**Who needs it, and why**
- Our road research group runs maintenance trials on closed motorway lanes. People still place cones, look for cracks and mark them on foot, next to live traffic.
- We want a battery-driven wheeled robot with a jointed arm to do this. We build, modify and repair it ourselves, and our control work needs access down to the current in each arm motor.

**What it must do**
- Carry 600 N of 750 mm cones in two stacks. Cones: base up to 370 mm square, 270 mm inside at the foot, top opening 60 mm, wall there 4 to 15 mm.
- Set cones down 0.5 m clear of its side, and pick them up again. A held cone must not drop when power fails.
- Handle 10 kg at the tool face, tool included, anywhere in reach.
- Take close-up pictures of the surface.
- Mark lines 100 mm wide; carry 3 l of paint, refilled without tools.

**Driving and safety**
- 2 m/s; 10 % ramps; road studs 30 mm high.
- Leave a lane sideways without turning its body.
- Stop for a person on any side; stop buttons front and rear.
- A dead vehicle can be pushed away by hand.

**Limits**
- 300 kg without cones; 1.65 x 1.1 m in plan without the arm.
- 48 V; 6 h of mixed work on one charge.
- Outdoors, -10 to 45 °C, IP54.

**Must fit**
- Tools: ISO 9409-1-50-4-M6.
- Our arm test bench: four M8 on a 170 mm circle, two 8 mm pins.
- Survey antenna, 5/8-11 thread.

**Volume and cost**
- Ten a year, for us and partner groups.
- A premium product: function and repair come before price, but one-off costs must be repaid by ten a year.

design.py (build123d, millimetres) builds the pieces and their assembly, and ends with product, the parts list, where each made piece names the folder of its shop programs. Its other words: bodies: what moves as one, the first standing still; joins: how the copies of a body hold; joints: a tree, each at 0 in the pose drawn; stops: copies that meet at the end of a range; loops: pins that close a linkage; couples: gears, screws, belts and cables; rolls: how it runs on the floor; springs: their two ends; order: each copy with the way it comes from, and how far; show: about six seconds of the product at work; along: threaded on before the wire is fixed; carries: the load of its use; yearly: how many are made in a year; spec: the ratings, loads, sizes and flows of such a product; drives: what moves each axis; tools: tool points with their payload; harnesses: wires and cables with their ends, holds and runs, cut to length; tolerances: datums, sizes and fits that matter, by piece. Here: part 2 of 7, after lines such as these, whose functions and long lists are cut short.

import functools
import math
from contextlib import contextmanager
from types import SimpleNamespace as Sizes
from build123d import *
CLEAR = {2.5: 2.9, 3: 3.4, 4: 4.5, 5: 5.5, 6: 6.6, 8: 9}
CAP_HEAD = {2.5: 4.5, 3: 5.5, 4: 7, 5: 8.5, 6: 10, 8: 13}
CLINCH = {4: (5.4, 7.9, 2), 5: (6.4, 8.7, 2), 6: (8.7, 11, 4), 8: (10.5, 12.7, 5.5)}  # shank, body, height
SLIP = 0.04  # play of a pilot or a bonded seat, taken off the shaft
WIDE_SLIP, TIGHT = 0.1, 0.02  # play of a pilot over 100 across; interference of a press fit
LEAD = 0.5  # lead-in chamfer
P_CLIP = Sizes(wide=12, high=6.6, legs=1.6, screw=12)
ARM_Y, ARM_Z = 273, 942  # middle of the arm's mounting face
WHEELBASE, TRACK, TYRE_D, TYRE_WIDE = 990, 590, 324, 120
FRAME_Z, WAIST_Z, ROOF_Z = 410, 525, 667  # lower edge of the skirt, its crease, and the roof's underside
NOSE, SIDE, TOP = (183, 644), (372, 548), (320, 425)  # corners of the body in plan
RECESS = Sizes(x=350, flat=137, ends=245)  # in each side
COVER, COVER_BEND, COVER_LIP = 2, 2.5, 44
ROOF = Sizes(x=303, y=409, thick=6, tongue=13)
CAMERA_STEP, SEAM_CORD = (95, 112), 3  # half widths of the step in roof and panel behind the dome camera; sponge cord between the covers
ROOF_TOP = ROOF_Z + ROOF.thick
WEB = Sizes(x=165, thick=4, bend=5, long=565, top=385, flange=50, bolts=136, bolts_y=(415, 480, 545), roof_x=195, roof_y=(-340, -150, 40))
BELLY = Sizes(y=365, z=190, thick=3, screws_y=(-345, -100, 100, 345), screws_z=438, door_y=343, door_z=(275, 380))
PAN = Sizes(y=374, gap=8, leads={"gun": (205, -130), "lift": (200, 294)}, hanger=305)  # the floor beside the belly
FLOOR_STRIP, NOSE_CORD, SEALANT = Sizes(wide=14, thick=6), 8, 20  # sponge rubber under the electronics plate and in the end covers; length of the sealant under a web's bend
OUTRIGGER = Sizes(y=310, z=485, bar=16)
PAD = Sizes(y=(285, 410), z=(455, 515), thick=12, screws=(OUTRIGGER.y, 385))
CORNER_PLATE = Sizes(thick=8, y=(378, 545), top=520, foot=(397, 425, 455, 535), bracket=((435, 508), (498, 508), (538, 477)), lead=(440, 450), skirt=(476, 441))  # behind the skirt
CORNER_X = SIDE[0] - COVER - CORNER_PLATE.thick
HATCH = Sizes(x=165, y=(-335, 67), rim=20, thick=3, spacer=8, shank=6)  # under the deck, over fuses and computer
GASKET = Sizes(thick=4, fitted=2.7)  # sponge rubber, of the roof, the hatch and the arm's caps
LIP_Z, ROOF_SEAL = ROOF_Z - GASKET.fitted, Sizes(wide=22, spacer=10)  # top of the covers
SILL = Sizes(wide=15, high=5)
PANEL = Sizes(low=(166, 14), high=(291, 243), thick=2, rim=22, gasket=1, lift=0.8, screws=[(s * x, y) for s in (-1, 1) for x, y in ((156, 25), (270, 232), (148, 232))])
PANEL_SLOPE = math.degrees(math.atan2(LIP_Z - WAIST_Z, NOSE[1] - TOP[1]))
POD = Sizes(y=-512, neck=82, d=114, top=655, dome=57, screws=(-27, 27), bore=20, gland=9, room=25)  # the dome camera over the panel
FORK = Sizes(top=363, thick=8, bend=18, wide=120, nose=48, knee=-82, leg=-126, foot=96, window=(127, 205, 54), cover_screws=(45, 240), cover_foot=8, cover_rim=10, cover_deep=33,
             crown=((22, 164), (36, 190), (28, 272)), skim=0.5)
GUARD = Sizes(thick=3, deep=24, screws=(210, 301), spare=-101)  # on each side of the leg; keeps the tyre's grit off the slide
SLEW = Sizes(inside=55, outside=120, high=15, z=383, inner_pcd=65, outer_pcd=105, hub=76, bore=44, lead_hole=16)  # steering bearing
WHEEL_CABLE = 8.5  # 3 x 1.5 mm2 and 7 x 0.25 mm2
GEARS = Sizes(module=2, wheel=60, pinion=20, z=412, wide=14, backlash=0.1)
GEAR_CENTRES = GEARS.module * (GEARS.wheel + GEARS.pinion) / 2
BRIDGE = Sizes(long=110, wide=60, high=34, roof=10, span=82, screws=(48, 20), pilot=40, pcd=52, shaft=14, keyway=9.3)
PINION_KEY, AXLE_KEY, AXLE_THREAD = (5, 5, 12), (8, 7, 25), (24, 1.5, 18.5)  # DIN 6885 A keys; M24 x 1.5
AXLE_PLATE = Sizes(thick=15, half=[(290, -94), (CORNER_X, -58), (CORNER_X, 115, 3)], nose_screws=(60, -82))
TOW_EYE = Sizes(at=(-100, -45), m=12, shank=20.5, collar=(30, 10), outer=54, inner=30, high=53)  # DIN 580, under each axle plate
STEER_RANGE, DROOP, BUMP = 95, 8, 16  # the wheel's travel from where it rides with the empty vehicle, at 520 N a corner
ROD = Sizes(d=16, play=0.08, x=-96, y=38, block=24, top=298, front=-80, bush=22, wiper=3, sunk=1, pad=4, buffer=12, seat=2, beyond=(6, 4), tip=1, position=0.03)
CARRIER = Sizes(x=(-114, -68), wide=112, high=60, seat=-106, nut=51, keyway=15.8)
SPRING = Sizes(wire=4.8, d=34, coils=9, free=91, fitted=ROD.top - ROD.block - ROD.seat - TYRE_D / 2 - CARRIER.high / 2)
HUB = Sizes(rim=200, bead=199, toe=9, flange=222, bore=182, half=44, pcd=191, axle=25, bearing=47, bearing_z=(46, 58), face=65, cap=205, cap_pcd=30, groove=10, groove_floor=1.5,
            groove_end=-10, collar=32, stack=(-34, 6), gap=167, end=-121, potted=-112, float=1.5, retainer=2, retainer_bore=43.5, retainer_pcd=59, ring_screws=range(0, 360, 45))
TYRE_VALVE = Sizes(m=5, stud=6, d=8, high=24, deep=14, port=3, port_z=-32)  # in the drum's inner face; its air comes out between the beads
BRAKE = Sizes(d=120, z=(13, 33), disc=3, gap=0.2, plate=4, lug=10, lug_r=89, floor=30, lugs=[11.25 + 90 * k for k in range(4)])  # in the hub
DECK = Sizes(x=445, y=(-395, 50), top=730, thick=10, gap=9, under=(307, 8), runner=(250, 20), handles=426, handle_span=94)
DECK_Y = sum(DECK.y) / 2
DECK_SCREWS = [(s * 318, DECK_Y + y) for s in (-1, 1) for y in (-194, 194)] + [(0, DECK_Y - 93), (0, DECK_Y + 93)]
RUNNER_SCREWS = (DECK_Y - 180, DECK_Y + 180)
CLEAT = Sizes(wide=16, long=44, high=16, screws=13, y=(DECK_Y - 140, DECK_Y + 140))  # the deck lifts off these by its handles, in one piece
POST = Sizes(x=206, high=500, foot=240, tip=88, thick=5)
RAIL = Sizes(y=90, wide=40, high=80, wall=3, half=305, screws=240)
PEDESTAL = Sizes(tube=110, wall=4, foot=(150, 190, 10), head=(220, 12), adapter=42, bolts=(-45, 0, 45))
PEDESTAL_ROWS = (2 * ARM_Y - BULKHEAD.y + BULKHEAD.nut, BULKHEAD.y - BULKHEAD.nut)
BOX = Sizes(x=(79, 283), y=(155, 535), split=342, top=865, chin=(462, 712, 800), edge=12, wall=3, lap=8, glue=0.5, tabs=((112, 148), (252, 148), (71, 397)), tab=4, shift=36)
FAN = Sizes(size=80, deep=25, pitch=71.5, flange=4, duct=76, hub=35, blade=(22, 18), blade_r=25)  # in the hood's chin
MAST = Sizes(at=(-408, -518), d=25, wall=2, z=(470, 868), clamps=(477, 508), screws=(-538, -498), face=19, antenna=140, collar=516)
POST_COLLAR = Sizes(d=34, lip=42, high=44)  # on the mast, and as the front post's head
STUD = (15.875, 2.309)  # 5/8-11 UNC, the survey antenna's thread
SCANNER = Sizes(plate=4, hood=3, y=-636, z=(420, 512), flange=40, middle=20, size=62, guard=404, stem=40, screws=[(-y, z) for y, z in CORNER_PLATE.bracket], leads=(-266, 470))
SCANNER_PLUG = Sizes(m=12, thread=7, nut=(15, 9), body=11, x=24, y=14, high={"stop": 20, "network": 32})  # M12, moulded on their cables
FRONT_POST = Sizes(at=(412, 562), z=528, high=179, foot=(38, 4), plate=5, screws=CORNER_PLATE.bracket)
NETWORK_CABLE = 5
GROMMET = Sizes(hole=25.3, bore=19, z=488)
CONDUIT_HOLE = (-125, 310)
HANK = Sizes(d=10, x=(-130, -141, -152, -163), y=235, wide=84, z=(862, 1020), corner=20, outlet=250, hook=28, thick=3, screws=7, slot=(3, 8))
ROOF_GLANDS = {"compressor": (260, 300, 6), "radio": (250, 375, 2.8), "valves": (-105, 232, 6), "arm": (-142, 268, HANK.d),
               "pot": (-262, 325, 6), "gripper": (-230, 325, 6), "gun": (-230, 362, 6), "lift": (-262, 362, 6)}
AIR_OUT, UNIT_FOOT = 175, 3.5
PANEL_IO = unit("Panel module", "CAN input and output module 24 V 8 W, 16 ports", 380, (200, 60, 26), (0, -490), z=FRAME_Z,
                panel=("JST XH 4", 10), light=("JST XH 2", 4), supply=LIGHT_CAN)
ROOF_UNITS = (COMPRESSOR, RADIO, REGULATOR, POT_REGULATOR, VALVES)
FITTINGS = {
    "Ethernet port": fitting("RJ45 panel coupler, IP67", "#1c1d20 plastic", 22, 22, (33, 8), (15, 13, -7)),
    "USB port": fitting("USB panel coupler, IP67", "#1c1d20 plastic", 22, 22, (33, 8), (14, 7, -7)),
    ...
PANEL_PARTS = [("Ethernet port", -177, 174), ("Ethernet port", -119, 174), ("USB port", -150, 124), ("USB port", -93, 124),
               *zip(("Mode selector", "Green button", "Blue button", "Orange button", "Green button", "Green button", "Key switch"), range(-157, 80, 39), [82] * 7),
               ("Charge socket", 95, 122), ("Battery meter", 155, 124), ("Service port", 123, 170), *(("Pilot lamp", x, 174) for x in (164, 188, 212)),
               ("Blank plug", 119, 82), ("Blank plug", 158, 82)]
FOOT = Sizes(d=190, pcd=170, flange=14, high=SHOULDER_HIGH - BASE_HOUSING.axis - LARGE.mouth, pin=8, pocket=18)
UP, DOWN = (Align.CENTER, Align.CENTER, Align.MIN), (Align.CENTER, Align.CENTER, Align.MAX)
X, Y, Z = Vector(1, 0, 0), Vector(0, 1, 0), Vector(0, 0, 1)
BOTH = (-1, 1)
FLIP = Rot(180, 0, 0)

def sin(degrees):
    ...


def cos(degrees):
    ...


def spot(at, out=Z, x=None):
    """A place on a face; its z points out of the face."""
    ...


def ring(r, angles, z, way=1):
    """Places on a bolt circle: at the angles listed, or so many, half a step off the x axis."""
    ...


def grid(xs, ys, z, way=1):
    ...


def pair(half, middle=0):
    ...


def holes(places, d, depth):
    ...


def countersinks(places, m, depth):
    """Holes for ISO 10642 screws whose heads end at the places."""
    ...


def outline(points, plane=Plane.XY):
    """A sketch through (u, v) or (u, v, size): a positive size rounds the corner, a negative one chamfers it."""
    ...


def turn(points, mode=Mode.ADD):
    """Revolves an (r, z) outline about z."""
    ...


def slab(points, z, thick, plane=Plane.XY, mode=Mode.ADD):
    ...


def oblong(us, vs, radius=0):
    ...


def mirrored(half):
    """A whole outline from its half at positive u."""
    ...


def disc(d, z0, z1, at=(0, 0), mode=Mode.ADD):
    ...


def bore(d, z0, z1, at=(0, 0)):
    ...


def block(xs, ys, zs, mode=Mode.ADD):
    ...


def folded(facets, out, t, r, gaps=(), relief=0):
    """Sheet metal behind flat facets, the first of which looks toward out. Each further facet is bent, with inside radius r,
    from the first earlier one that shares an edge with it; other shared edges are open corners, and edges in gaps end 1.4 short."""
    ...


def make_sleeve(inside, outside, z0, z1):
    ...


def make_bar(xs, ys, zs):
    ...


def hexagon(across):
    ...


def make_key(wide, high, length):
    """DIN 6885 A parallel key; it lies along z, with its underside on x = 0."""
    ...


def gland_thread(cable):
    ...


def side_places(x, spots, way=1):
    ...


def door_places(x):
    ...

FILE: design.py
def make_belly_door():
    """Its flanges end high, so that it can drop clear of the axle plate."""
    b, x, zs = BELLY, WEB.x, (BELLY.door_z[0] - 15, FRAME_Z - 1)
    face = mirrored([(x - 1, b.z + 5), (x - 1, zs[0] - 3), (x - 7, zs[0] - 3), (x - 7, zs[0]), (x, zs[0]), (x, zs[1])])
    with BuildPart() as door:
        add(folded([[(u, -b.y, z) for u, z in face], *([(s * x, y, z) for y, z in oblong((-b.y, 12 - b.door_y), zs)] for s in BOTH)], -Y, COVER, COVER_BEND))
        holes(door_places(x), CLINCH[5][0], COVER)
    return door.part


def panel_frame():
    """On the rear cover's slope, at the middle of its lower edge."""
    return Pos(0, -NOSE[1], WAIST_Z) * Rot(PANEL_SLOPE, 0, 0)


def stop_frame(s):
    """On a corner facet, at its middle."""
    a, b, c = Vector(s * TOP[0], -TOP[1], LIP_Z), Vector(s * NOSE[0], -NOSE[1], WAIST_Z), Vector(s * SIDE[0], -SIDE[1], WAIST_Z)
    return spot((a + b + c) / 3, (b - a).cross(c - a) * s, (c - b) * s)


def stop_places(rear):
    # One more button stands in the middle of the front slope
    return [stop_frame(s) for s in BOTH] if rear else [panel_frame() * Pos(0, 70)]


def light_frame(s):
    """On a corner skirt, under the crease."""
    b, c = Vector(s * NOSE[0], -NOSE[1], WAIST_Z - 18), Vector(s * SIDE[0], -SIDE[1], WAIST_Z - 18)
    return spot((b + c) / 2, (c - b).cross(Z) * s, (c - b) * s)


def end_cover_places(z, rear):
    return grid(pair(225 if rear else 35), [COVER_LIP - 18 - TOP[1]], z)


def nose_places(z):
    return grid(pair(AXLE_PLATE.nose_screws[0]), [AXLE_PLATE.nose_screws[1] - WHEELBASE / 2], z, -1)


def make_end_cover(with_panel):
    a, b, c = ({s: (s * x, -y, z) for s in BOTH} for (x, y), z in ((TOP, LIP_Z), (NOSE, WAIST_Z), (SIDE, WAIST_Z)))
    low = lambda p: (*p[:2], FRAME_Z)
    lip = {s: (s * (TOP[0] - COVER_LIP + 5), COVER_LIP - 5 - TOP[1], LIP_Z) for s in BOTH}
    facets = [[a[-1], b[-1], b[1], a[1]], [b[-1], low(b[-1]), low(b[1]), b[1]], [a[-1], a[1], lip[1], lip[-1]],
              [(x, y - NOSE[1], FRAME_Z) for x, y in mirrored([(NOSE[0], 0), (NOSE[0], 6), (285, 57), (285, 78)])]]
    for s in BOTH:
        facets += [[a[s], b[s], c[s]], [b[s], c[s], low(c[s]), low(b[s])]]
    facets = [facets[k] for k in (0, 4, 6, 5, 7, 1, 2, 3)]
    with BuildPart() as cover:
        add(folded(facets, Z, COVER, COVER_BEND, [e for s in BOTH for e in ((a[s], c[s]), (c[s], low(c[s])), (a[s], lip[s]))], relief=3))
        holes(end_cover_places(LIP_Z, with_panel) + nose_places(FRAME_Z), CLINCH[5][0], COVER)
        holes([light_frame(s) for s in BOTH], 6, COVER)
        if with_panel:
            slab(panel_opening(), -COVER, COVER, Plane(panel_frame()), Mode.SUBTRACT)
            holes([panel_frame() * Pos(*xy) for xy in PANEL.screws], CLINCH[4][0], COVER)
        holes(stop_places(with_panel), 22.3, COVER)  # IEC 60947-5-1 panel hole
    return cover.part


def recess_top():
    return WAIST_Z + (LIP_Z - WAIST_Z) * (SIDE[0] - RECESS.x) / (SIDE[0] - TOP[0])


def side_cover_places(z, right):
    """Ahead of the deck, so that the cover comes off with the deck in place."""
    return grid([TOP[0] - 27], [y if right else -y for y in (125, 340)], z)


def skirt_screws():
    y, z = CORNER_PLATE.skirt
    return side_places(SIDE[0], [(s * y, z) for s in BOTH])


def skirt_places(right):
    """In the cover's own frame, where it is the right-hand one."""
    brackets = [*SCANNER.screws, *(FRONT_POST.screws if right else ((-y, z) for y in MAST.screws for z in MAST.clamps))]
    return skirt_screws() + side_places(SIDE[0], [*brackets, *((s * y, OUTRIGGER.z) for s in BOTH for y in PAD.screws)])


def skirt_leads(right):
    return [SCANNER.leads] if right else [SCANNER.leads, CORNER_PLATE.lead]


def make_side_cover(right):
    a, c, n, m = ({s: (x, s * y, z) for s in BOTH} for x, y, z in ((*TOP, LIP_Z), (*SIDE, WAIST_Z), (SIDE[0], RECESS.ends, WAIST_Z), (RECESS.x, RECESS.flat, recess_top())))
    low = lambda p: (*p[:2], FRAME_Z)
    lip = {s: (TOP[0] - COVER_LIP, s * (TOP[1] - COVER_LIP), LIP_Z) for s in BOTH}
    facets = [[a[-1], c[-1], n[-1], m[-1], m[1], n[1], c[1], a[1]], [a[-1], a[1], lip[1], lip[-1]], *([c[s], n[s], low(n[s]), low(c[s])] for s in BOTH)]
    with BuildPart() as cover:
        add(folded(facets, X, COVER, COVER_BEND, [e for s in BOTH for e in ((a[s], c[s]), (c[s], low(c[s])), (a[s], lip[s]))]))
        holes(side_cover_places(LIP_Z, right), CLINCH[5][0], COVER)
        holes(skirt_places(right), CLEAR[6], COVER)
        holes(side_places(SIDE[0], skirt_leads(right)), GROMMET.hole, COVER)
    return cover.part


def make_seam_cord(s):
    """Lies in the seam of an end cover and a side cover, from the skirt's edge to under the roof."""
    lip, skirt = COVER_LIP - 10, (SIDE[0] - 0.9, SIDE[1] - 0.5)
    with BuildPart() as cord:
        with BuildLine() as path:
            FilletPolyline([(s * x, -y, z) for x, y, z in ((*skirt, FRAME_Z), (*skirt, WAIST_Z), (TOP[0] - 0.6, TOP[1] - 0.2, LIP_Z - 0.9),
                                                           (TOP[0] - lip, TOP[1] - lip, LIP_Z - 1.4))], radius=4)
        with BuildSketch(Plane(path.line @ 0, z_dir=path.line % 0)):
            Circle(SEAM_CORD / 2)
        sweep()
    return cord.part


def make_nose_cord(s):
    """Lies inside an end cover: down the open corner of its nose, and along the skirt's edge, where it presses on the axle plate and the corner plate."""
    inset, z = COVER + NOSE_CORD / 2 - 0.5, FRAME_Z + NOSE_CORD / 2 - 0.5
    nose = (s * (NOSE[0] - 1), inset - NOSE[1])
    with BuildPart() as cord:
        with BuildLine() as path:
            Polyline((s * SIDE[0], inset + 0.5 - SIDE[1], z), (*nose, z), (*nose, WAIST_Z - 1))
        with BuildSketch(Plane(path.line @ 0, z_dir=path.line % 0)):
            Circle(NOSE_CORD / 2)
        sweep(transition=Transition.RIGHT)
        block((s * CORNER_X, s * 2 * SIDE[0]), (-CORNER_PLATE.y[1], 0), (0, WAIST_Z), Mode.SUBTRACT)
        block(pair(SIDE[0] - COVER), pair(NOSE[1]), (0, WAIST_Z), Mode.INTERSECT)
    return cord.part


def make_side_recess():
    r, top = RECESS, recess_top() - 1
    wings = ([(r.x, s * r.flat, FRAME_Z), (r.x, s * r.flat, top), (SIDE[0], s * (r.ends - 0.6), WAIST_Z - 1), (SIDE[0], s * (r.ends - 0.6), FRAME_Z)] for s in BOTH)
    with BuildPart() as recess:
        add(folded([[(r.x, y, z) for y, z in oblong(pair(r.flat), (FRAME_Z, top))], *wings], X, COVER, COVER_BEND))
    return recess.part


def corner_places(x):
    return side_places(x, [(y, FRAME_Z - AXLE_PLATE.thick / 2) for y in CORNER_PLATE.foot])


def make_corner_plate():
    """Stands on the edge of an axle plate, and carries the end of a side cover with the mast, the scanner or the post. Its middle lies on x = 0."""
    c, x = CORNER_PLATE, CORNER_PLATE.thick / 2
    with BuildPart() as plate:
        slab(oblong(c.y, (FRAME_Z - AXLE_PLATE.thick, c.top), 3), -x, c.thick, Plane.YZ)
        holes(corner_places(x), CLEAR[6], c.thick)
        holes(side_places(x, sorted({*c.bracket, c.skirt, (PAD.screws[1], OUTRIGGER.z), *((-y, z) for y in MAST.screws for z in MAST.clamps)})), 5, c.thick)
        holes(side_places(x, [c.lead]), GROMMET.hole + 5, c.thick)
    return plate.part


def make_stay(size, long, first, last):
    """A square bar along z, tapped at both ends."""
    with BuildPart() as stay:
        Box(size, size, long, align=UP)
        holes([FLIP], first, 2.5 * first)
        holes([Pos(0, 0, long)], last, 2.5 * last)
    return stay.part


def make_outrigger():
    with BuildPart() as outrigger:
        add(make_stay(OUTRIGGER.bar, SIDE[0] - COVER - WEB.x, 6, 5))
        holes([spot((OUTRIGGER.bar / 2, 0, PAN.hanger - WEB.x), X)], 5, OUTRIGGER.bar)
    return outrigger.part


def make_sill():
    return make_bar((0, SILL.wide), pair(SIDE[1] - 6), (0, SILL.high))


def make_side_pad():
    p, mid = PAD, sum(PAD.screws) / 2
    with BuildPart() as pad:
        slab(oblong([y - mid for y in p.y], [z - OUTRIGGER.z for z in p.z], 5), 0, p.thick)
        places = grid([y - mid for y in p.screws], [0], p.thick)
        holes(places, CLEAR[5], p.thick)
        holes(places, 11, 5)
    return pad.part


def roof_bolts(z):
    return grid(pair(WEB.roof_x), WEB.roof_y, z)


def box_places(z):
    return [Pos(*xy, z) for xy in BOX.tabs]


def hatch_outline(inset):
    return oblong(pair(HATCH.x - inset), (HATCH.y[0] + inset, HATCH.y[1] - inset), 10)


def hatch_places(z):
    h, middle = HATCH, sum(HATCH.y) / 2
    return [Pos(x, y, z) for x in (*pair(h.x - h.rim / 2), 0) for y in (h.y[0] + h.rim / 2, middle, h.y[1] - h.rim / 2) if x or y != middle]


def make_hatch():
    with BuildPart() as hatch:
        slab(hatch_outline(0), 0, HATCH.thick)
        holes(hatch_places(HATCH.thick), HATCH.shank, HATCH.thick)
    return hatch.part


def make_hatch_spacer():
    with BuildPart() as spacer:
        disc(HATCH.spacer, 0, GASKET.fitted)
        disc(HATCH.shank + 2 * TIGHT, LEAD - HATCH.thick, 0)
        bore(CLEAR[4], -HATCH.thick, GASKET.fitted)
    return spacer.part


def make_hatch_gasket():
    with BuildPart() as gasket:
        slab(hatch_outline(0), 0, GASKET.thick)
        slab(hatch_outline(HATCH.rim), 0, GASKET.thick, mode=Mode.SUBTRACT)
        holes(hatch_places(GASKET.thick), HATCH.spacer + 0.3, GASKET.thick)
    return gasket.part


def lip_places(z):
    """The screws that hold the four covers under the roof."""
    return [turned * p for turned in (HERE, ABOUT) for p in side_cover_places(z, turned is HERE) + end_cover_places(z, turned is HERE)]


def make_roof_gasket():
    with BuildPart() as gasket:
        slab(oblong(pair(ROOF.x), pair(ROOF.y), 8), 0, GASKET.thick)
        slab(oblong(pair(ROOF.x - ROOF_SEAL.wide), pair(ROOF.y - ROOF_SEAL.wide), 8), 0, GASKET.thick, mode=Mode.SUBTRACT)
        holes(lip_places(GASKET.thick), ROOF_SEAL.spacer - 0.5, GASKET.thick)  # they grip the spacers that limit its squeeze
    return gasket.part


def make_roof():
    r = ROOF
    with BuildPart() as roof:
        slab(mirrored([(CAMERA_STEP[0], -r.y - r.tongue, 5), (CAMERA_STEP[1], -r.y, 5), (r.x, -r.y, 8), (r.x, r.y, 8)]), ROOF_Z, r.thick)
        slab(hatch_outline(HATCH.rim), ROOF_Z, r.thick, mode=Mode.SUBTRACT)
        holes(hatch_places(ROOF_TOP), 4, r.thick)
        holes(lip_places(ROOF_TOP), CLEAR[5] + 0.7, r.thick)
        holes(roof_bolts(ROOF_TOP), CLEAR[6] + 0.6, r.thick)
        holes(grid(PEDESTAL.bolts, (*PEDESTAL_ROWS, -PEDESTAL_ROWS[1]), ROOF_TOP), CLEAR[8] + 1, r.thick)
        holes([c * p for c in cleat_frames() for p in cleat_places(0)] + grid(pair(RAIL.screws), [RAIL.y], ROOF_TOP), 6, r.thick)
        holes(box_places(ROOF_TOP), 4, r.thick)
        for unit in ROOF_UNITS:
            holes([unit_frame(unit) * p for p in unit_places(unit, 0)], 4, r.thick)
        holes([Pos(*CONDUIT_HOLE, ROOF_TOP)], GROMMET.hole, r.thick)
        for x, y, d in ROOF_GLANDS.values():
            holes([Pos(x, y, ROOF_TOP)], gland_thread(d), r.thick)
    return roof.part


def panel_outline():
    p = PANEL
    return mirrored([(*p.low, 2), (*p.high, 2), (CAMERA_STEP[1], p.high[1]), (CAMERA_STEP[0], p.high[1] - 16)])


def panel_opening():
    p = PANEL
    return mirrored([(p.low[0] - 2, p.low[1] + p.rim, 6), (p.high[0] - p.rim - 6, p.high[1] - p.rim, 6)])


def make_panel_gasket():
    p = PANEL
    with BuildPart() as gasket:
        slab(panel_outline(), 0, p.gasket)
        slab(panel_opening(), 0, p.gasket, mode=Mode.SUBTRACT)
        holes([Pos(*xy, p.gasket) for xy in p.screws], CLEAR[4], p.gasket)
    return gasket.part


def make_control_panel():
    p = PANEL
    with BuildPart() as panel:
        slab(panel_outline(), 0, p.thick)
        holes([Pos(*xy, p.thick) for xy in p.screws], CLEAR[4], p.thick)
        holes(pod_places(), CLEAR[4], p.thick)
        holes([pod_gland(p.thick)], gland_thread(NETWORK_CABLE) + 0.3, p.thick)
        for kind, x, y in PANEL_PARTS:
            holes([Pos(x, y, p.thick)], FITTINGS[kind].thread + 0.3, p.thick)
    return panel.part


def pod_middle():
    """How far up the panel the camera's axis meets it."""
    return (POD.y + NOSE[1] + (PANEL.lift + PANEL.thick) * sin(PANEL_SLOPE)) / cos(PANEL_SLOPE)


def pod_places():
    return grid(POD.screws, [pod_middle()], 0, -1)


def pod_gland(z):
    return Pos(0, pod_middle() + POD.gland, z)


def make_pod_gasket():
    with BuildPart() as gasket:
        with BuildSketch(), Locations((0, pod_middle())):
            Ellipse(POD.neck / 2, POD.neck / 2 / cos(PANEL_SLOPE))
        extrude(amount=PANEL.gasket)
        holes([pod_gland(PANEL.gasket)], POD.room, PANEL.gasket)
        holes(pod_places(), CLEAR[4], PANEL.gasket)
    return gasket.part


def make_camera_pod():
    p, face = POD, Pos(0, -POD.y, 0) * panel_frame() * Pos(0, 0, 2 * PANEL.lift + PANEL.thick)
    with BuildPart() as pod:
        turn([(0, p.top - 90), (p.neck / 2, p.top - 90), (p.neck / 2, p.top - 22, 10), (p.d / 2, p.top - 4), (p.d / 2, p.top), (0, p.top)])
        split(bisect_by=Plane(face), keep=Keep.TOP)
        bore(p.bore, p.top - 90, p.top)
        holes([face * pod_gland(0) * FLIP], p.room, 14)
        holes([face * q for q in pod_places()], 5, 9)
        holes(grid([0], pair(26), p.top), CLEAR[4], 90)
        holes(grid([0], pair(26), p.top - 8), 8.5, 90)
    return pod.part


def make_dome_camera():
    with BuildPart() as camera:
        turn([(0, 0), (POD.d / 2, 0), (POD.d / 2, 13), (POD.d / 2 - 1, 14), (POD.d / 2 - 1, 16 + POD.dome, POD.dome - 2), (0, 16 + POD.dome)])
        holes(grid([0], pair(26), 0, -1), 4, 10)
    return camera.part


# ================================================================ Wheel corners
def bridge_places(z):
    return grid(pair(BRIDGE.screws[0]), pair(BRIDGE.screws[1]), z)


def tow_eye_place():
    return spot((*TOW_EYE.at, FRAME_Z - AXLE_PLATE.thick), -Z, Y)


def make_tow_eye():
    t = TOW_EYE
    with BuildPart() as eye:
        with Locations(spot((0, 0, t.high - t.outer / 2), Y)):
            Torus((t.outer + t.inner) / 4, (t.outer - t.inner) / 4)
        split(bisect_by=Plane.XY)
        turn([(0, -t.shank), (t.m / 2, -t.shank, -1), (t.m / 2, 0), (t.collar[0] / 2, 0), (t.collar[0] / 2, t.collar[1], -3), (0, t.collar[1])])
    return eye.part


def make_axle_plate():
    """Carries two steering bearings; +y points to the vehicle's middle."""
    a, low = AXLE_PLATE, FRAME_Z - AXLE_PLATE.thick
    with BuildPart() as plate:
        slab(mirrored(a.half), low, a.thick)
        for x in pair(TRACK / 2):
            bore(SLEW.outside, low, SLEW.z + SLEW.high, (x, 0))
            bore(SLEW.hub + 14, low, FRAME_Z, (x, 0))
            holes([Pos(x, 0) * p for p in ring(SLEW.outer_pcd / 2, 8, FRAME_Z)] + [Pos(x, GEAR_CENTRES) * p for p in bridge_places(FRAME_Z)], 5, a.thick)
        holes(grid(pair(WEB.bolts), [WHEELBASE / 2 - y for y in WEB.bolts_y], FRAME_Z), 8, a.thick)
        holes(grid(pair(a.nose_screws[0]), a.nose_screws[1:], FRAME_Z), CLEAR[5] + 0.7, a.thick)
        holes([Pos(0, WHEELBASE / 2) * unit_frame(PANEL_IO) * p for p in unit_places(PANEL_IO, 0)], 4, a.thick)
        holes([p for s in BOTH for p in side_places(s * CORNER_X, [(WHEELBASE / 2 - y, FRAME_Z - a.thick / 2) for y in CORNER_PLATE.foot], s)], 6, 11)
        holes([tow_eye_place()], TOW_EYE.m, a.thick)
    return plate.part


def teeth(count):
    """Involute outline, 20 degrees, with a tooth on +x."""
    m = GEARS.module
    pitch = m * count / 2
    base, root, tip = pitch * cos(20), pitch - 1.25 * m, pitch + m
    roll = lambda r: math.degrees(math.sqrt(r * r - base * base) / base - math.acos(base / r))
    half = lambda r: 90 / count - math.degrees(GEARS.backlash / 2 / pitch) + roll(pitch) - roll(max(r, base))
    radii = [max(base, root) + (tip - max(base, root)) * k / 4 for k in range(5)]
    at = lambda r, k, s: Vector(r * cos(k * 360 / count + s * half(r)), r * sin(k * 360 / count + s * half(r)))
    edges = []
    for k in range(count):
        edges += [Edge.make_spline([at(r, k, s) for r in radii]) for s in BOTH]
        edges += [Edge.make_line(at(root, k, s), at(base, k, s)) for s in BOTH if root < base]
        edges += [Edge.make_three_point_arc(at(tip, k, -1), at(tip, k, 0), at(tip, k, 1)), Edge.make_three_point_arc(at(root, k, 1), at(root, k + 0.5, 0), at(root, k + 1, -1))]
    return Pos(0, 0, GEARS.z) * Face(Wire.combine(edges)[0])


def make_slewing_ring(outer):
    s = SLEW
    with BuildPart() as race:
        turn(oblong((42.6, (s.outside - SLIP) / 2) if outer else (s.inside / 2, 42.5), (s.z, s.z + s.high), -LEAD))
        if outer:
            holes(ring(s.outer_pcd / 2, 8, s.z, -1), 9.5, 5.4)
        holes(ring((s.outer_pcd if outer else s.inner_pcd) / 2, 8, s.z, -1), CLEAR[5] if outer else 5, s.high)
    return race.part


def make_steering_gear():
    s, top, foot = SLEW, GEARS.z + GEARS.wide, SLEW.z + SLEW.high
    with BuildPart() as gear:
        extrude(teeth(GEARS.wheel), GEARS.wide, dir=Z)
        turn([(0, foot - 3), ((s.inside - SLIP) / 2, foot - 3, -LEAD), ((s.inside - SLIP) / 2, foot), (s.hub / 2, foot), (s.hub / 2, GEARS.z), (0, GEARS.z)])
        bore(100, GEARS.z + 4, top)
        bore(s.bore, foot - 3, GEARS.z + 1)
        bore(16.2, foot, top)  # gland of the wheel's cable
        holes(ring(s.inner_pcd / 2, 8, GEARS.z + 4), CLEAR[5], GEARS.z + 4 - foot)
    return gear.part


def make_steering_pinion():
    zs = GEARS.z, GEARS.z + GEARS.wide
    with BuildPart() as pinion:
        extrude(teeth(GEARS.pinion), GEARS.wide, dir=Z)
        bore(BRIDGE.shaft, *zs)
        block((0, BRIDGE.keyway), pair((PINION_KEY[0] + SLIP) / 2), zs, Mode.SUBTRACT)  # DIN 6885 keyway
    return pinion.part


def make_motor_bridge():
    b = BRIDGE
    with BuildPart() as bridge:
        slab(oblong(pair(b.long / 2), pair(b.wide / 2), 4), 0, b.high)
        block(pair(b.span / 2), pair(b.wide), (0, b.high - b.roof), Mode.SUBTRACT)
        bore(b.pilot, 0, b.high)
        holes(bridge_places(b.high) + ring(b.pcd / 2, 4, b.high), CLEAR[5], b.high)
    return bridge.part


def make_steering_motor():
    b = BRIDGE
    with BuildPart() as motor:
        disc(b.pilot - SLIP, -3, 0)
        disc(b.wide, 0, 62)
        slab(oblong(pair(b.wide / 2), pair(b.wide / 2), -6), 62, 72)
        disc(b.wide - 6, 134, 156)
        block((-b.wide / 2 - 8, 0), pair(14), (100, 124))
        bore(b.shaft + 0.05, -3, 40)
        holes(ring(b.pcd / 2, 4, 0, -1), 5, 9)
    return motor.part


def pinion_key_place():
    return Pos(BRIDGE.shaft / 2 - 3, 0, GEARS.z + GEARS.wide / 2 - FRAME_Z - BRIDGE.high)


def make_steering_motor_shaft():
    end = GEARS.z - FRAME_Z - BRIDGE.high
    with BuildPart() as shaft:
        disc(BRIDGE.shaft - SLIP, end + 0.3, 39.9)
        disc(BRIDGE.shaft + 3, end + GEARS.wide, -3.1)
        add(pinion_key_place() * make_key(*PINION_KEY), mode=Mode.SUBTRACT)
    return shaft.part


def block_places(z, x=FORK.leg):
    return [spot((x, y, z), -X) for y in pair(18)]


def block_heights():
    return (TYRE_D - CARRIER.high - ROD.block) / 2 - DROOP - ROD.pad, ROD.top - ROD.block / 2


def leg_cover_places(x):
    return [spot((x, y, FORK.cover_screws[1]), -X) for y in pair(FORK.cover_screws[0])]


def guard_places(y):
    return [spot((FORK.leg + FORK.thick / 2, s * y, z), Y * s) for s in BOTH for z in GUARD.screws]


def make_leg_guard():
    """Seen from the rear; a screw closes its spare hole."""
    f, g = FORK, GUARD
    with BuildPart() as guard:
        slab([(f.leg - g.deep, 313, 3), (f.leg + 14, 313, 3), (f.leg + 16, 245, 20), (-86, 228, 20), (-86, 125, 30), (f.leg + 12, f.foot, 10), (f.leg, f.foot, 3), (f.leg - g.deep, 195, 30)], 0, g.thick)
        holes(grid([f.leg + f.thick / 2], g.screws, g.thick), CLEAR[4], g.thick)
        holes([Pos(g.spare, g.screws[0], g.thick)], 4, g.thick)
    return guard.part


def clip_frame():
    """On the fork's slant; x points up it."""
    return spot(((FORK.knee + FORK.leg) / 2, 0, FORK.top + (FORK.leg - FORK.knee) / 2), Z - X, X + Z)


def make_fork():
    f, y = FORK, FORK.wide / 2
    knee, hip = [(f.knee, s * y, f.top) for s in BOTH], [(f.leg, s * y, f.top + f.leg - f.knee) for s in BOTH]
    with BuildPart() as fork:
        add(folded([[*knee, (f.nose - 30, y, f.top), (f.nose, y - 30, f.top), (f.nose, 30 - y, f.top), (f.nose - 30, -y, f.top)], [*knee, *hip[::-1]],
                    [*hip, (f.leg, y, f.foot), (f.leg, -y, f.foot)]], Z, f.thick, f.bend))
        slab(oblong(pair(f.window[2] / 2), f.window[:2], 20), f.leg, f.thick, Plane.YZ, Mode.SUBTRACT)
        for z in block_heights():  # the seats of both rod blocks lie in one milled plane
            block(pair(f.skim, f.leg + f.thick), pair(y), pair(ROD.block / 2 + 1, z), Mode.SUBTRACT)
        holes(ring(SLEW.inner_pcd / 2, 8, f.top), CLEAR[5], f.thick)
        holes([p for z in block_heights() for p in block_places(z)], CLEAR[8], f.thick)
        holes(leg_cover_places(f.leg), 4, f.thick)
        holes([clip_frame() * Pos(0, P_CLIP.screw)], 5, f.thick)
        holes(guard_places(y), 4, 9)
    return fork.part


def spacer_mouth():
    return spot((-SLEW.hub / 2, 0, (FORK.top + SLEW.z) / 2), -X)


def make_edge_bush():
    r = (SLEW.lead_hole - WIDE_SLIP) / 2
    with BuildPart() as bush:
        turn([(r - 1.2, 0, -0.8), (r, 0), (r, -18), (r - 1.2, -18, -0.8)])
    return bush.part


def make_fork_spacer():
    s, pilot = SLEW, (SLEW.inside - SLIP) / 2
    with BuildPart() as spacer:
        turn([(s.bore / 2, FORK.top), (s.hub / 2, FORK.top, -LEAD), (s.hub / 2, s.z, -LEAD), (pilot, s.z), (pilot, s.z + 3, -LEAD), (s.bore / 2, s.z + 3, -1)])
        holes(ring(s.inner_pcd / 2, 8, s.z), CLEAR[5], s.z - FORK.top)
        holes([spacer_mouth()], s.lead_hole, s.hub / 2)  # the wheel's cable
    return spacer.part


def make_rod_block():
    """The rods are fast in the carrier and slide in two of these, 178 apart."""
    r, back = ROD, FORK.leg + FORK.thick - FORK.skim
    with BuildPart() as holder:
        slab([(back, -r.y - 18), (r.front, -r.y - 18, 12), (r.front, r.y + 18, 12), (back, r.y + 18)], -r.block / 2, r.block)
        holes(grid([r.x], pair(r.y), r.block / 2), r.bush, r.block)
        holes(block_places(0, back), 8, 22)
    return holder.part


def make_guide_bush():
    long = ROD.block - 2 * (ROD.wiper + ROD.sunk)
    with BuildPart() as bush:
        disc(ROD.bush, 0, long)
        bore(ROD.d, 0, long)
        chamfer(bush.edges().filter_by(GeomType.CIRCLE), 0.4)
    return bush.part


def make_guide_rod():
    """At both stops its ends still stand beyond the wipers."""
    (low, high), r = block_heights(), (ROD.d - ROD.play) / 2
    long = high - low + ROD.block + DROOP + BUMP + sum(ROD.beyond)
    with BuildPart() as rod:
        turn([(0, 0), (r, 0, -ROD.tip), (r, long, -ROD.tip), (0, long)])
    return rod.part


def make_spring_seat():
    """Under the upper block, centred in its bore: it takes the spring and the bump buffer, and bridges the wiper."""
    r, hole, pilot = ROD, (ROD.d + 1) / 2, (ROD.bush - WIDE_SLIP) / 2
    with BuildPart() as seat:
        turn([(hole, -r.seat), (SPRING.d / 2, -r.seat), (SPRING.d / 2, 0), (pilot, 0), (pilot, 0.6 * r.sunk), (hole, 0.6 * r.sunk)])
    return seat.part


def make_bump_stop():
    return make_sleeve(ROD.d + 1, 23, 0, SPRING.fitted - BUMP - ROD.buffer)


def make_suspension_spring():
    # The room that its coils take
    return make_sleeve(SPRING.d - 2 * SPRING.wire, SPRING.d, 0, SPRING.fitted)


def wheel_frame():
    """z points outward along the axle, x up."""
    return spot((0, 0, TYRE_D / 2), X, Z)


def make_axle_carrier():
    """In the wheel's frame."""
    c = CARRIER
    with BuildPart() as carrier:
        slab(oblong(pair(c.wide / 2), c.x, 8), -c.high / 2, c.high, Plane.YZ)
        holes([spot((c.high / 2, y, ROD.x), X) for y in pair(ROD.y)], ROD.d, c.high)
        bore(HUB.axle, *c.x)
        bore(c.nut, c.x[0], c.seat)
        block((-c.keyway, 0), pair(AXLE_KEY[0] / 2), c.x, Mode.SUBTRACT)  # DIN 6885 keyway
    return carrier.part


def make_leg_cover():
    """A low faceted shell between the guards; its crown clears the wheel's cable."""
    f, deep, top, wall = FORK, FORK.cover_deep, FORK.top + FORK.leg - FORK.knee - 4, 2.5
    rim = ((f.wide / 2 - 28, f.foot), (f.wide / 2, f.foot + 56), (f.wide / 2, top))
    section = lambda half, inset, high: outline(mirrored([(y - inset, z + inset * up) for (y, z), up in zip(half, (1, 1, -1))]), Plane.YZ.offset(f.leg - high))
    with BuildPart(mode=Mode.PRIVATE) as room:
        loft([section(rim, wall, 0), section(rim, wall, f.cover_rim - 1), section(f.crown, 1, deep - wall)], ruled=True)
        holes(leg_cover_places(f.leg - deep), 14, deep)
    with BuildPart() as cover:
        loft([section(rim, 0, 0), section(rim, 0, f.cover_rim), section(f.crown, 0, deep)], ruled=True)
        add(room.part, mode=Mode.SUBTRACT)
        holes(leg_cover_places(f.leg - deep), CLEAR[4], deep)
        holes(leg_cover_places(f.leg - deep), 8.5, deep - f.cover_foot)
        block((f.leg - 20, f.leg), pair(12), (top - 14, top), Mode.SUBTRACT)  # the wheel's cable
    return cover.part


def axle_key_place():
    return Pos(4 - HUB.axle / 2, 0, (CARRIER.seat + CARRIER.x[1]) / 2) * Rot(0, 0, 180)

def make_wheel_axle():
    h, r = HUB, (HUB.axle - SLIP / 2) / 2
    with BuildPart() as axle:
        turn([(0, h.end), (12, h.end, -1), (12, CARRIER.seat + 6), (r, CARRIER.seat + 6.4), (r, BRAKE.z[1]), (h.collar / 2, BRAKE.z[1]), (h.collar / 2, h.bearing_z[0] - h.float),
              (r, h.bearing_z[0] - h.float), (r, h.bearing_z[1] - 1, -LEAD), (0, h.bearing_z[1] - 1)])
        with BuildSketch(Plane.YZ.offset(h.groove_floor)):  # keyway of the stator, and way of its cable
            with Locations((0, h.end)):
                SlotOverall(2 * (h.groove_end - h.end), h.groove, rotation=90)
        extrude(amount=h.axle, mode=Mode.SUBTRACT)
        add(axle_key_place() * make_key(*AXLE_KEY), mode=Mode.SUBTRACT)
    return axle.part


def make_axle_potting():
    """Shuts the axle's groove under the seal sleeve, and holds the cable in it as far as the nut."""
    h, zs = HUB, (HUB.potted, -HUB.bearing_z[1])
    with BuildPart() as potting:
        disc(h.axle, *zs)
        block((h.groove_floor, h.axle), pair(h.groove / 2), zs, Mode.INTERSECT)
        bore(WHEEL_CABLE + 0.4, *zs, (h.groove_floor + h.groove / 2, 0))
    return potting.part


def make_seal_sleeve():
    return make_sleeve(HUB.axle + 0.05, 30, HUB.bearing_z[1], -CARRIER.x[1])


def valve_place():
    return spot((HUB.pcd / 2, 0, -HUB.half), -Z)


def make_tyre_valve():
    v = TYRE_VALVE
    with BuildPart() as valve:
        turn([(0, -v.stud), (v.m / 2, -v.stud, -LEAD), (v.m / 2, 0), (v.d / 2, 0), (v.d / 2, v.high - 10), (v.d / 2 + 0.7, v.high - 10), (v.d / 2 + 0.7, v.high, 1.5), (0, v.high)])
        slab(hexagon(v.d + 1), 8, 4)
        bore(2, -v.stud, v.high - 10)
    return valve.part


def make_hub_drum():
    h, r = HUB, HUB.bore / 2
    with BuildPart() as drum:
        turn([*oblong((r, h.rim / 2), pair(h.half), -LEAD), (r, h.stack[0]), (r - 2, h.stack[0]), (r - 2, 4 - h.half), (r, 4 - h.half)])  # with a shoulder for the magnet ring
        holes(ring(BRAKE.lug_r, BRAKE.lugs, h.half), BRAKE.lug, h.half - BRAKE.floor)  # the brake disc's lugs float in these
        for s in BOTH:
            holes(ring(h.pcd / 2, 8, s * h.half, s), 4, 11)
        holes(ring(h.pcd / 2, h.ring_screws, h.half), 4, 11)
        holes([valve_place()], TYRE_VALVE.m, TYRE_VALVE.deep)
        holes([spot((h.rim / 2, 0, TYRE_VALVE.port_z), X)], TYRE_VALVE.port, (h.rim - h.pcd) / 2)
    return drum.part


def make_hub_cover(outer):
    """Bearing housing. The outer one is closed and carries the hub cap; the inner one is a rim flange too, and holds the lip seal."""
    h, pilot, (front, back), edge = HUB, (HUB.bore - WIDE_SLIP) / 2, HUB.bearing_z, (HUB.rim - WIDE_SLIP if outer else HUB.flange) / 2
    middle = [(0, h.face), (0, back + 1), (21, back + 1)] if outer else [(21, h.face, -LEAD)]
    seat = (h.bearing - TIGHT) / 2
    with BuildPart() as cover:
        turn([(seat, front, -LEAD), (pilot - 3, front), (pilot - 3, h.half - 2.5), (pilot, h.half - 2.5, -LEAD), (pilot, h.half), (edge, h.half, -LEAD if outer else -1.5),
              (edge, h.half + 7, -LEAD if outer else -1.5), (48, h.half + 7), (30, h.face), *middle, (21, back), (seat, back)])
        holes(ring(h.pcd / 2, 8, h.half + 7), CLEAR[4], 7)
        holes(ring(h.retainer_pcd / 2, 3, front, -1), 4, 8)
        if outer:
            holes(ring(h.cap_pcd / 2, 6, h.face), 4, h.face - back - 1)
            holes(ring(h.pcd / 2, h.ring_screws, h.half + 7), CLEAR[4], 7)
        else:
            bore(TYRE_VALVE.d + 0.5, h.half, h.face, (h.pcd / 2, 0))
    return cover.part


def make_rim_ring():
    """The outer rim flange. It comes off over the cover's screws, so that a tyre is changed with the motor shut and the wheel in place."""
    h = HUB
    with BuildPart() as flange:
        turn([(h.rim / 2, h.half, -LEAD), (h.flange / 2, h.half, -1.5), (h.flange / 2, h.half + 11, -1.5), (h.pcd / 2 - 9, h.half + 11, -LEAD), (h.pcd / 2 - 9, h.half + 7), (h.rim / 2, h.half + 7)])
        holes(ring(h.pcd / 2, h.ring_screws, h.half + 11), CLEAR[4], 4)
        holes(ring(h.pcd / 2, 8, h.half + 11), 8.5, 4)
    return flange.part


def make_bearing_retainer():
    with BuildPart() as retainer:
        disc(HUB.retainer_pcd + 12, 0, HUB.retainer)
        bore(HUB.retainer_bore, 0, HUB.retainer)  # holds the bearing's outer ring, and runs clear of the stator's hub
        holes(ring(HUB.retainer_pcd / 2, 3, HUB.retainer), CLEAR[4], HUB.retainer)
    return retainer.part


def make_brake_magnet():
    """Coil, springs and armature, with the counter plate on their hub: the disc is clamped from both sides."""
    b, face = BRAKE, BRAKE.z[1] + BRAKE.disc + 2 * BRAKE.gap
    with BuildPart() as magnet:
        turn([(HUB.axle / 2, b.z[0]), (b.d / 2, b.z[0]), (b.d / 2, b.z[1]), (33, b.z[1]), (33, face), (b.d / 2, face), (b.d / 2, face + b.plate),
              (HUB.collar / 2 + 1, face + b.plate), (HUB.collar / 2 + 1, b.z[1]), (HUB.axle / 2, b.z[1])])
    return magnet.part


def make_brake_disc():
    b, z = BRAKE, BRAKE.z[1] + BRAKE.gap
    with BuildPart() as lining:
        disc(HUB.bore - 1, z, z + b.disc)
        with Locations(*ring(b.lug_r, b.lugs, z)):
            Cylinder(b.lug / 2 - 0.1, b.disc, align=UP)
        bore(70, z, z + b.disc)
    return lining.part


def make_hub_cap():
    with BuildPart() as cap:
        disc(HUB.cap, 0, 2)
        for a in range(10, 360, 60):
            slab([(42, -3, 1.5), (88, -6, 1.5), (88, 6, 1.5), (42, 3, 1.5)], 0, 2, Plane.XY.rotated((0, 0, -a - 12)), Mode.SUBTRACT)
        holes(ring(HUB.cap_pcd / 2, 6, 2), CLEAR[4], 2)
        bore(10, 0, 2)
    return cap.part


def make_tyre():
    r, w, h, lugs = TYRE_D / 2, TYRE_WIDE / 2, HUB, 28
    section = lambda half: [(u, v, *rest) for v, u, *rest in mirrored([(v, u, *rest) for u, v, *rest in half])]
    with BuildPart() as tyre:
        turn(section([(h.bead / 2, h.half), (h.flange / 2 + 1, h.half), (h.flange / 2 + 7, w, 10), (r - 6, w, 28)]))
        turn(section([(h.bead / 2 - 1, h.half - h.toe), (h.flange / 2 + 5, h.half - 5), (h.flange / 2 + 11, w - 5, 6), (r - 12, w - 5, 22)]), Mode.SUBTRACT)
        rows = [[(r - 8, 2), (r, 2), (r, 23), (r - 8, 23)], [(r - 8, 28), (r, 28), (r - 3, 43), (r - 12, 56), (r - 24, 61), (r - 26, 57), (r - 13, 47)]]
        knobs = [[Solid.revolve(outline([(u, s * v) for u, v in row], Plane.XZ).face(), 250 / lugs, Axis.Z) for row in rows] for s in BOTH]
        add([Rot(0, 0, (k + (i + n) / 2) * 360 / lugs - 125 / lugs) * knob for i, side in enumerate(knobs) for n, knob in enumerate(side) for k in range(lugs)])
    return tyre.part


def make_hub_stator():
    h, (z0, z1) = HUB, HUB.stack
    with BuildPart() as stator:
        turn([(h.axle / 2, -h.bearing_z[0]), (16, -h.bearing_z[0]), (16, -44), (21, -44), (21, -17), (60, -17), (60, z0), (h.gap / 2 - 0.4, z0), (h.gap / 2 - 0.4, z1),
              (60, z1), (60, -11), (21, -11), (21, 13), (h.axle / 2, 13)])
        block((h.groove_floor + 0.2, 15), pair(h.groove / 2 - 0.03), (-42, -16))  # key, through which the cable leaves
    return stator.part


def make_hub_winding():
    with BuildPart() as coils:
        turn([(64, 0), (81, 0), (81, 6, -2), (64, 6, -2)])
    return coils.part


# ================================================================ Deck, pedestal, box, mast, scanner and strut
def deck_levels():
    """Undersides of the under plate, the lower deck and the upper deck."""
    return ROOF_TOP + DECK.runner[1], ROOF_TOP + DECK.runner[1] + DECK.under[1], DECK.top - DECK.thick


def runner_places(z):
    return grid(pair(DECK.runner[0]), RUNNER_SCREWS, z)


def handle_places(z):
    return grid(pair(DECK.handles), pair(DECK.handle_span / 2, DECK_Y), z)


def make_deck_runner():
    size = DECK.runner[1]
    with BuildPart() as runner:
        block(pair(size / 2), pair(200, DECK_Y), (0, size))
        holes(grid([0], RUNNER_SCREWS, size), 6, size)
        holes(side_places(size / 2, [(y, CLEAT.high / 2) for y in CLEAT.y]), CLEAR[6] + 0.4, size)
    return runner.part


def cleat_frames():
    return grid(pair(DECK.runner[0] - (DECK.runner[1] + CLEAT.wide) / 2), CLEAT.y, ROOF_TOP)


def cleat_places(z):
    return grid([0], pair(CLEAT.screws), z)


def make_deck_cleat():
    c = CLEAT
    with BuildPart() as cleat:
        block(pair(c.wide / 2), pair(c.long / 2), (0, c.high))
        holes(cleat_places(c.high), CLEAR[6] + 0.4, c.high)
        holes(side_places(c.wide / 2, [(0, c.high / 2)]), 6, c.wide)
    return cleat.part


def make_under_plate():
    half, thick = DECK.under
    with BuildPart() as plate:
        slab(oblong(pair(half), DECK.y, 4), 0, thick)
        slab(oblong(pair(half - 80), pair(175, DECK_Y), 20), 0, thick, mode=Mode.SUBTRACT)
        holes(runner_places(thick), 8, thick)
    return plate.part


def make_lower_deck():
    d = DECK
    with BuildPart() as plate:
        slab(oblong(pair(d.x), d.y, 4), 0, d.thick)
        for s in BOTH:
            for xs, half in (((25, 222), 180), ((280, 410), 165)):
                slab(oblong([s * x for x in xs], pair(half, DECK_Y), 20), 0, d.thick, mode=Mode.SUBTRACT)
        countersinks(runner_places(d.thick), 6, d.thick)
        holes([Pos(*xy, d.thick) for xy in DECK_SCREWS], 6, d.thick)
    return plate.part


def make_upper_deck():
    d = DECK
    with BuildPart() as plate:
        slab(oblong(pair(d.x), d.y, 4), 0, d.thick)
        countersinks([Pos(*xy, d.thick) for xy in DECK_SCREWS], 6, d.thick)
        holes(handle_places(d.thick), 6, d.thick)
    return plate.part


def make_post_fin(slot_from_top):
    p, slot = POST, POST.thick / 2 + 0.15
    edge = [(p.foot / 2, 0), (p.tip / 2, p.high, 8)]
    with BuildPart() as fin:
        slab(mirrored([*edge, (slot, p.high), (slot, p.high / 2 - 0.3)] if slot_from_top else [(slot, p.high / 2 + 0.3), (slot, 0), *edge]), -p.thick / 2, p.thick)
    return fin.part


def make_handle():
    half = DECK.handle_span / 2
    with BuildPart() as handle:
        slab(mirrored([(half - 13, 30, 8), (half - 10, 0), (half + 12, 0), (half + 5, 41, 12)]), -11, 22, Plane.YZ)
        holes(grid([0], pair(half), 41), CLEAR[6], 41)
        holes(grid([0], pair(half), 41), 11, 31)
    return handle.part


def make_cross_rail():
    """An aluminium profile, along z."""
    r = RAIL
    with BuildPart() as rail:
        slab(oblong(pair(r.wide / 2), (0, r.high), r.wall + 1), -r.half, 2 * r.half)
        slab(oblong(pair(r.wide / 2 - r.wall), (r.wall, r.high - r.wall), 1), -r.half, 2 * r.half, mode=Mode.SUBTRACT)
        places = [spot((0, r.high, z), Y) for z in pair(r.screws)]
        holes(places, CLEAR[6], r.high)
        holes(places, CAP_HEAD[6] + 2, r.wall)  # way in for the screws
    return rail.part


def pedestal_head_z():
    return ARM_Z - PEDESTAL.adapter - PEDESTAL.head[1]


def pedestal_places(z):
    return grid(PEDESTAL.bolts, [y - ARM_Y for y in PEDESTAL_ROWS], z)


def make_pedestal_foot():
    wide, long, thick = PEDESTAL.foot
    with BuildPart() as foot:
        slab(oblong(pair(wide / 2), pair(long / 2), 8), 0, thick)
        holes(pedestal_places(thick), CLEAR[8] + 1, thick)
        bore(80, 0, thick)
    return foot.part


def make_pedestal_column():
    size, wall, long = PEDESTAL.tube, PEDESTAL.wall, pedestal_head_z() - ROOF_TOP - PEDESTAL.foot[2]
    with BuildPart() as tube:
        slab(oblong(pair(size / 2), pair(size / 2), 2 * wall), 0, long)
        slab(oblong(pair(size / 2 - wall), pair(size / 2 - wall), wall), 0, long, mode=Mode.SUBTRACT)
    return tube.part


def make_pedestal_head():
    size, thick = PEDESTAL.head
    with BuildPart() as head:
        slab(oblong(pair(size / 2), pair(size / 2), 12), 0, thick)
        holes(ring(FOOT.pcd / 2, 4, thick), 8, thick)
        holes(pedestal_places(thick), 13, thick)  # for the driver
        holes(hook_places(size / 2), 5, 12)
        bore(80, 0, thick)
    return head.part


def make_arm_adapter():
    high = PEDESTAL.adapter
    with BuildPart() as adapter:
        turn(oblong((FOOT.pcd / 2 - 13, FOOT.d / 2 + 3), (0, high), -1))
        holes(ring(FOOT.pcd / 2, 4, high), CLEAR[8], high)
        holes(ring(FOOT.pcd / 2, (90, 270), high), FOOT.pin - TIGHT, 14)
        holes([lead_outlet()], gland_thread(HANK.d), 30)
    return adapter.part


def box_skin(inset):
    b = BOX
    side = [(b.y[0] + inset, ROOF_TOP - 30), (b.chin[0] - inset, ROOF_TOP - 30), (b.chin[0] - inset, b.chin[1] + inset / 3), (b.y[1] - inset, b.chin[2] + inset / 3),
            (b.y[1] - inset, b.top - inset), (b.y[0] + inset, b.top - inset)]
    with BuildPart(mode=Mode.PRIVATE) as skin:
        slab(side, b.x[0] + inset, b.x[1] - b.x[0] - 2 * inset, Plane.YZ)
        if inset:  # the inside corners are chamfered
            throat = skin.edges().filter_by(Axis.X).sort_by_distance((sum(b.x) / 2, *b.chin[:2]))[0]
            chamfer([e for e in skin.edges() if e != throat], b.edge - inset / 2 - 2)
        else:
            fillet(skin.edges(), b.edge)
    return skin.part


def fan_frame():
    """Inside the hood's chin; z points into the hood."""
    b = BOX
    low, high = Vector(sum(b.x) / 2, *b.chin[:2]), Vector(sum(b.x) / 2, b.y[1], b.chin[2])
    return spot((low + high) / 2, X.cross(high - low), X) * Pos(0, 0, b.wall)


def fan_places(z, way=1):
    return grid(pair(FAN.pitch / 2), pair(FAN.pitch / 2), z, way)


def make_box_half(front):
    """The compressor's hood, glued from two halves to suit the printer"""
    b = BOX
    with BuildPart() as half:
        add(box_skin(b.wall + b.glue))
        add(box_skin(2 * b.wall), mode=Mode.SUBTRACT)
        block(pair(400), pair(b.lap, b.split), (ROOF_TOP, b.top), Mode.INTERSECT)
        lap = half.part
        add(box_skin(b.wall), mode=Mode.REPLACE)
        block(pair(400), (b.split, b.split + b.lap), (0, b.top), Mode.SUBTRACT)
        add(box_skin(2 * b.wall))
        block(pair(400), (ROOF.y + 1, b.y[1]), (0, ROOF_TOP + b.wall), Mode.SUBTRACT)  # floor, where the hood stands out over the roof
        room = half.part
        add(box_skin(0), mode=Mode.REPLACE)
        add(room, mode=Mode.SUBTRACT)
        block(pair(400), (b.split, 600) if front else (0, b.split - 0.1), (ROOF_TOP, b.top + 1), Mode.INTERSECT)
        for x, y in (xy for xy in b.tabs if (xy[1] > b.split) == front):  # feet, screwed from outside
            slab(oblong((x - 7, b.x[0] + 2), pair(11, y), 1.5) if front else oblong(pair(11, x), (y - 7, b.y[0] + 2), 1.5), ROOF_TOP, b.tab)
            bore(CLEAR[4] + 0.5, ROOF_TOP, ROOF_TOP + b.tab, (x, y))
        if front:  # air comes in under the chin
            add(lap)
            holes([fan_frame() * p for p in fan_places(0)], CLEAR[4], b.wall)
            for x in range(-32, 33, 8):
                with Locations(fan_frame() * Pos(x, 0)):
                    Box(5, round(2 * math.sqrt((FAN.duct / 2) ** 2 - x * x)), b.wall, align=DOWN, mode=Mode.SUBTRACT)
        else:  # and leaves by the air hose's notch, and by louvres toward the pedestal
            block((AIR_OUT - b.shift - 8, AIR_OUT + 8), pair(5, b.y[0]), (ROOF_TOP, ROOF_TOP + 34), Mode.SUBTRACT)
            with Locations(*grid([b.x[0]], range(180, 300, 10), b.top - 65)):
                Box(4 * b.wall, 5, 70, mode=Mode.SUBTRACT)
    return half.part


def make_fan_frame(f):
    with BuildPart() as frame:
        disc(f.size - 1, 0, f.deep)
        for z in (0, f.deep - f.flange):
            slab(oblong(pair(f.size / 2), pair(f.size / 2), 4), z, f.flange)
        bore(f.duct, 0, f.deep)
        disc(f.hub, f.deep - 3, f.deep)
        with Locations((0, 0, f.deep)), PolarLocations(f.size / 4, 4):
            Box(f.size / 2 - 1, 4, 3, align=DOWN)
        holes(grid(pair(f.pitch / 2), pair(f.pitch / 2), f.deep), 4.3, f.deep)
    return frame.part


def make_fan_rotor(f):
    with BuildPart() as rotor:
        disc(f.hub, 2, f.deep - 3)
        with Locations(*[Rot(0, 0, k * 360 / 7) * Pos(f.blade_r, 0, (f.deep - 3) / 2) * Rot(40, 0, 0) for k in range(7)]):
            Box(*f.blade, 1.2)
    return rotor.part


def make_mast_clamp():
    """About the mast's axis; its foot lies on the left skirt."""
    m, wall = MAST, -SIDE[0] - MAST.at[0]
    with BuildPart() as clamp:
        slab(oblong((-m.face, wall), pair(m.screws[1] - m.at[1] + 7), 2.5), -7, 14)
        bore(m.d + 0.2, -7, 7)
        holes([spot((-m.face, y - m.at[1], 0), -X) for y in m.screws], CLEAR[5], m.face + wall)
        holes([spot((-m.face, 0, 0), -X)], 5, 10)
    return clamp.part


def make_mast():
    return make_sleeve(MAST.d - 2 * MAST.wall, MAST.d, 0, MAST.z[1] - MAST.z[0])


def collar_outline(z):
    c = POST_COLLAR
    return [(c.d / 2, z, -3), (c.d / 2, z + c.high - 10), (c.lip / 2, z + c.high - 8), (c.lip / 2, z + c.high, -1)]


def make_mast_collar():
    r = MAST.d / 2 + 0.1
    with BuildPart() as collar:
        turn([(r, 0), *collar_outline(0), (r, POST_COLLAR.high)])
    return collar.part


def make_antenna_stud():
    m = MAST
    with BuildPart() as stud:
        turn([(5, -20), (m.d / 2 - m.wall - 0.1, -20, -LEAD), (m.d / 2 - m.wall - 0.1, 0), (m.d / 2 + 1, 0), (m.d / 2 + 1, 4), (STUD[0] / 2, 4), (STUD[0] / 2, 22, -1), (5, 22)])
    return stud.part


def make_antenna():
    r = MAST.antenna / 2
    with BuildPart() as antenna:
        turn([(9, 0), (18, 0), (24, 14), (r - 2, 20), (r, 22), (r, 29, 4), (r * 0.45, 39, 120), (0, 39), (0, 20), (STUD[0] / 2, 20), (STUD[0] / 2, 5), (9, 5)])
    return antenna.part


def scanner_frame():
    """On the bracket's flange: x looks away from the corner. The optical axis stands 14 outside the skirt and 30 beyond the nose, so that the scan runs along both."""
    return Pos(SIDE[0] + SCANNER.plate, SCANNER.y, 0) * Rot(0, 0, -45) * Pos(0, -SCANNER.middle, 0)


def scanner_places(x):
    return [spot((x, 0, z), -X) for z in pair(12, SCANNER.z[1] - 36)]


def scanner_top_places(z):
    return grid([52], pair(18), z)


def scanner_sockets(z=SCANNER.z[1] - SCANNER.hood):
    return grid([SCANNER_PLUG.x], pair(SCANNER_PLUG.y), z)


def make_scanner_plug(high):
    p, (nut, top) = SCANNER_PLUG, SCANNER_PLUG.nut
    with BuildPart() as plug:
        turn([(0, -p.thread), (p.m / 2, -p.thread), (p.m / 2, 0), (nut / 2, 0), (nut / 2, top, -1), (p.body / 2, top), (p.body / 2, high, -1.5), (0, high)])
    return plug.part


def make_scanner_bracket():
    s, x = SCANNER, SIDE[0] + SCANNER.plate
    zs = s.z[0], s.z[1] - 16
    edge = [(x, s.y, z) for z in zs]
    arm = [(x, y, z) for y, z in ((s.y + 10, zs[1]), (-580, 468), (-558, 468), (-540, 528), (-420, 528), (-420, 490), (-512, 490), (-536, 440), (-556, zs[0]))]
    with BuildPart() as bracket:
        add(folded([[*edge, *arm], [*edge, *((x - s.flange * cos(45), s.y - s.flange * sin(45), z) for z in zs[::-1])]], X, s.plate, s.plate))
        holes(side_places(x, s.screws), CLEAR[5], s.plate)
        holes([scanner_frame() * p for p in scanner_places(-s.plate)], CLEAR[4], s.plate)
    return bracket.part


def make_scanner_hood():
    """At the window its back narrows to a stem, which lies in the quarter that the scanner doesn't see."""
    s, half, top = SCANNER, SCANNER.size / 2 + 6, SCANNER.z[1]
    back = mirrored([(half, s.guard), (half, s.guard + 16), (s.stem / 2, s.guard + 20), (s.stem / 2, top - 62), (half, top - 58), (half, top)])
    with BuildPart() as hood:
        add(folded([[(0, y, z) for y, z in back], *([(x, y, z) for x, y in oblong((0, s.size + 14), pair(half))] for z in (s.guard, top))], -X, s.hood, 1.5 * s.hood))
        holes(scanner_places(0), CLEAR[4], s.hood)
        holes(scanner_sockets(top), 18, s.hood)
        holes(scanner_top_places(top), CLEAR[3] + 0.4, s.hood)
    return hood.part


def make_scanner():
    s, top = SCANNER, SCANNER.z[1] - SCANNER.hood
    with BuildPart() as scanner:
        slab([(s.hood, -s.size / 2, 3), (s.hood + s.size, -s.size / 2, 14), (s.hood + s.size, s.size / 2, 14), (s.hood, s.size / 2, 3)], top - 56, 56)
        block((0, s.hood + 5), pair(s.size), (top - 5, top), Mode.SUBTRACT)
        holes(scanner_places(s.hood), 4, 9)
        holes(scanner_top_places(top), 3, 7)
        holes(scanner_sockets(), SCANNER_PLUG.m, SCANNER_PLUG.thread + 1)
    return scanner.part


def make_post_bracket():
    f, x = FRONT_POST, SIDE[0]
    edge, lip = [(x, 522, f.z), (x, 595, f.z)], [(x + 22, 509, f.z), (x + 113, 530, f.z)]
    with BuildPart() as bracket:
        add(folded([[*edge, (x + 55, 595, f.z), (x + 107, 556, f.z), *lip[::-1], (x + 19, 522, f.z)], [*edge, (x, 595, 466), (x, 520, 466), (x, 418, 490), (x, 418, f.z - 10), (x, 522, f.z - 10)],
                    [*lip, *((a, b, c - 28) for a, b, c in lip[::-1])]], Z, f.plate, f.plate))
        holes(side_places(x + f.plate, f.screws), CLEAR[5], f.plate)
        holes([Pos(*f.at, f.z)], CLEAR[8], f.plate)
    return bracket.part
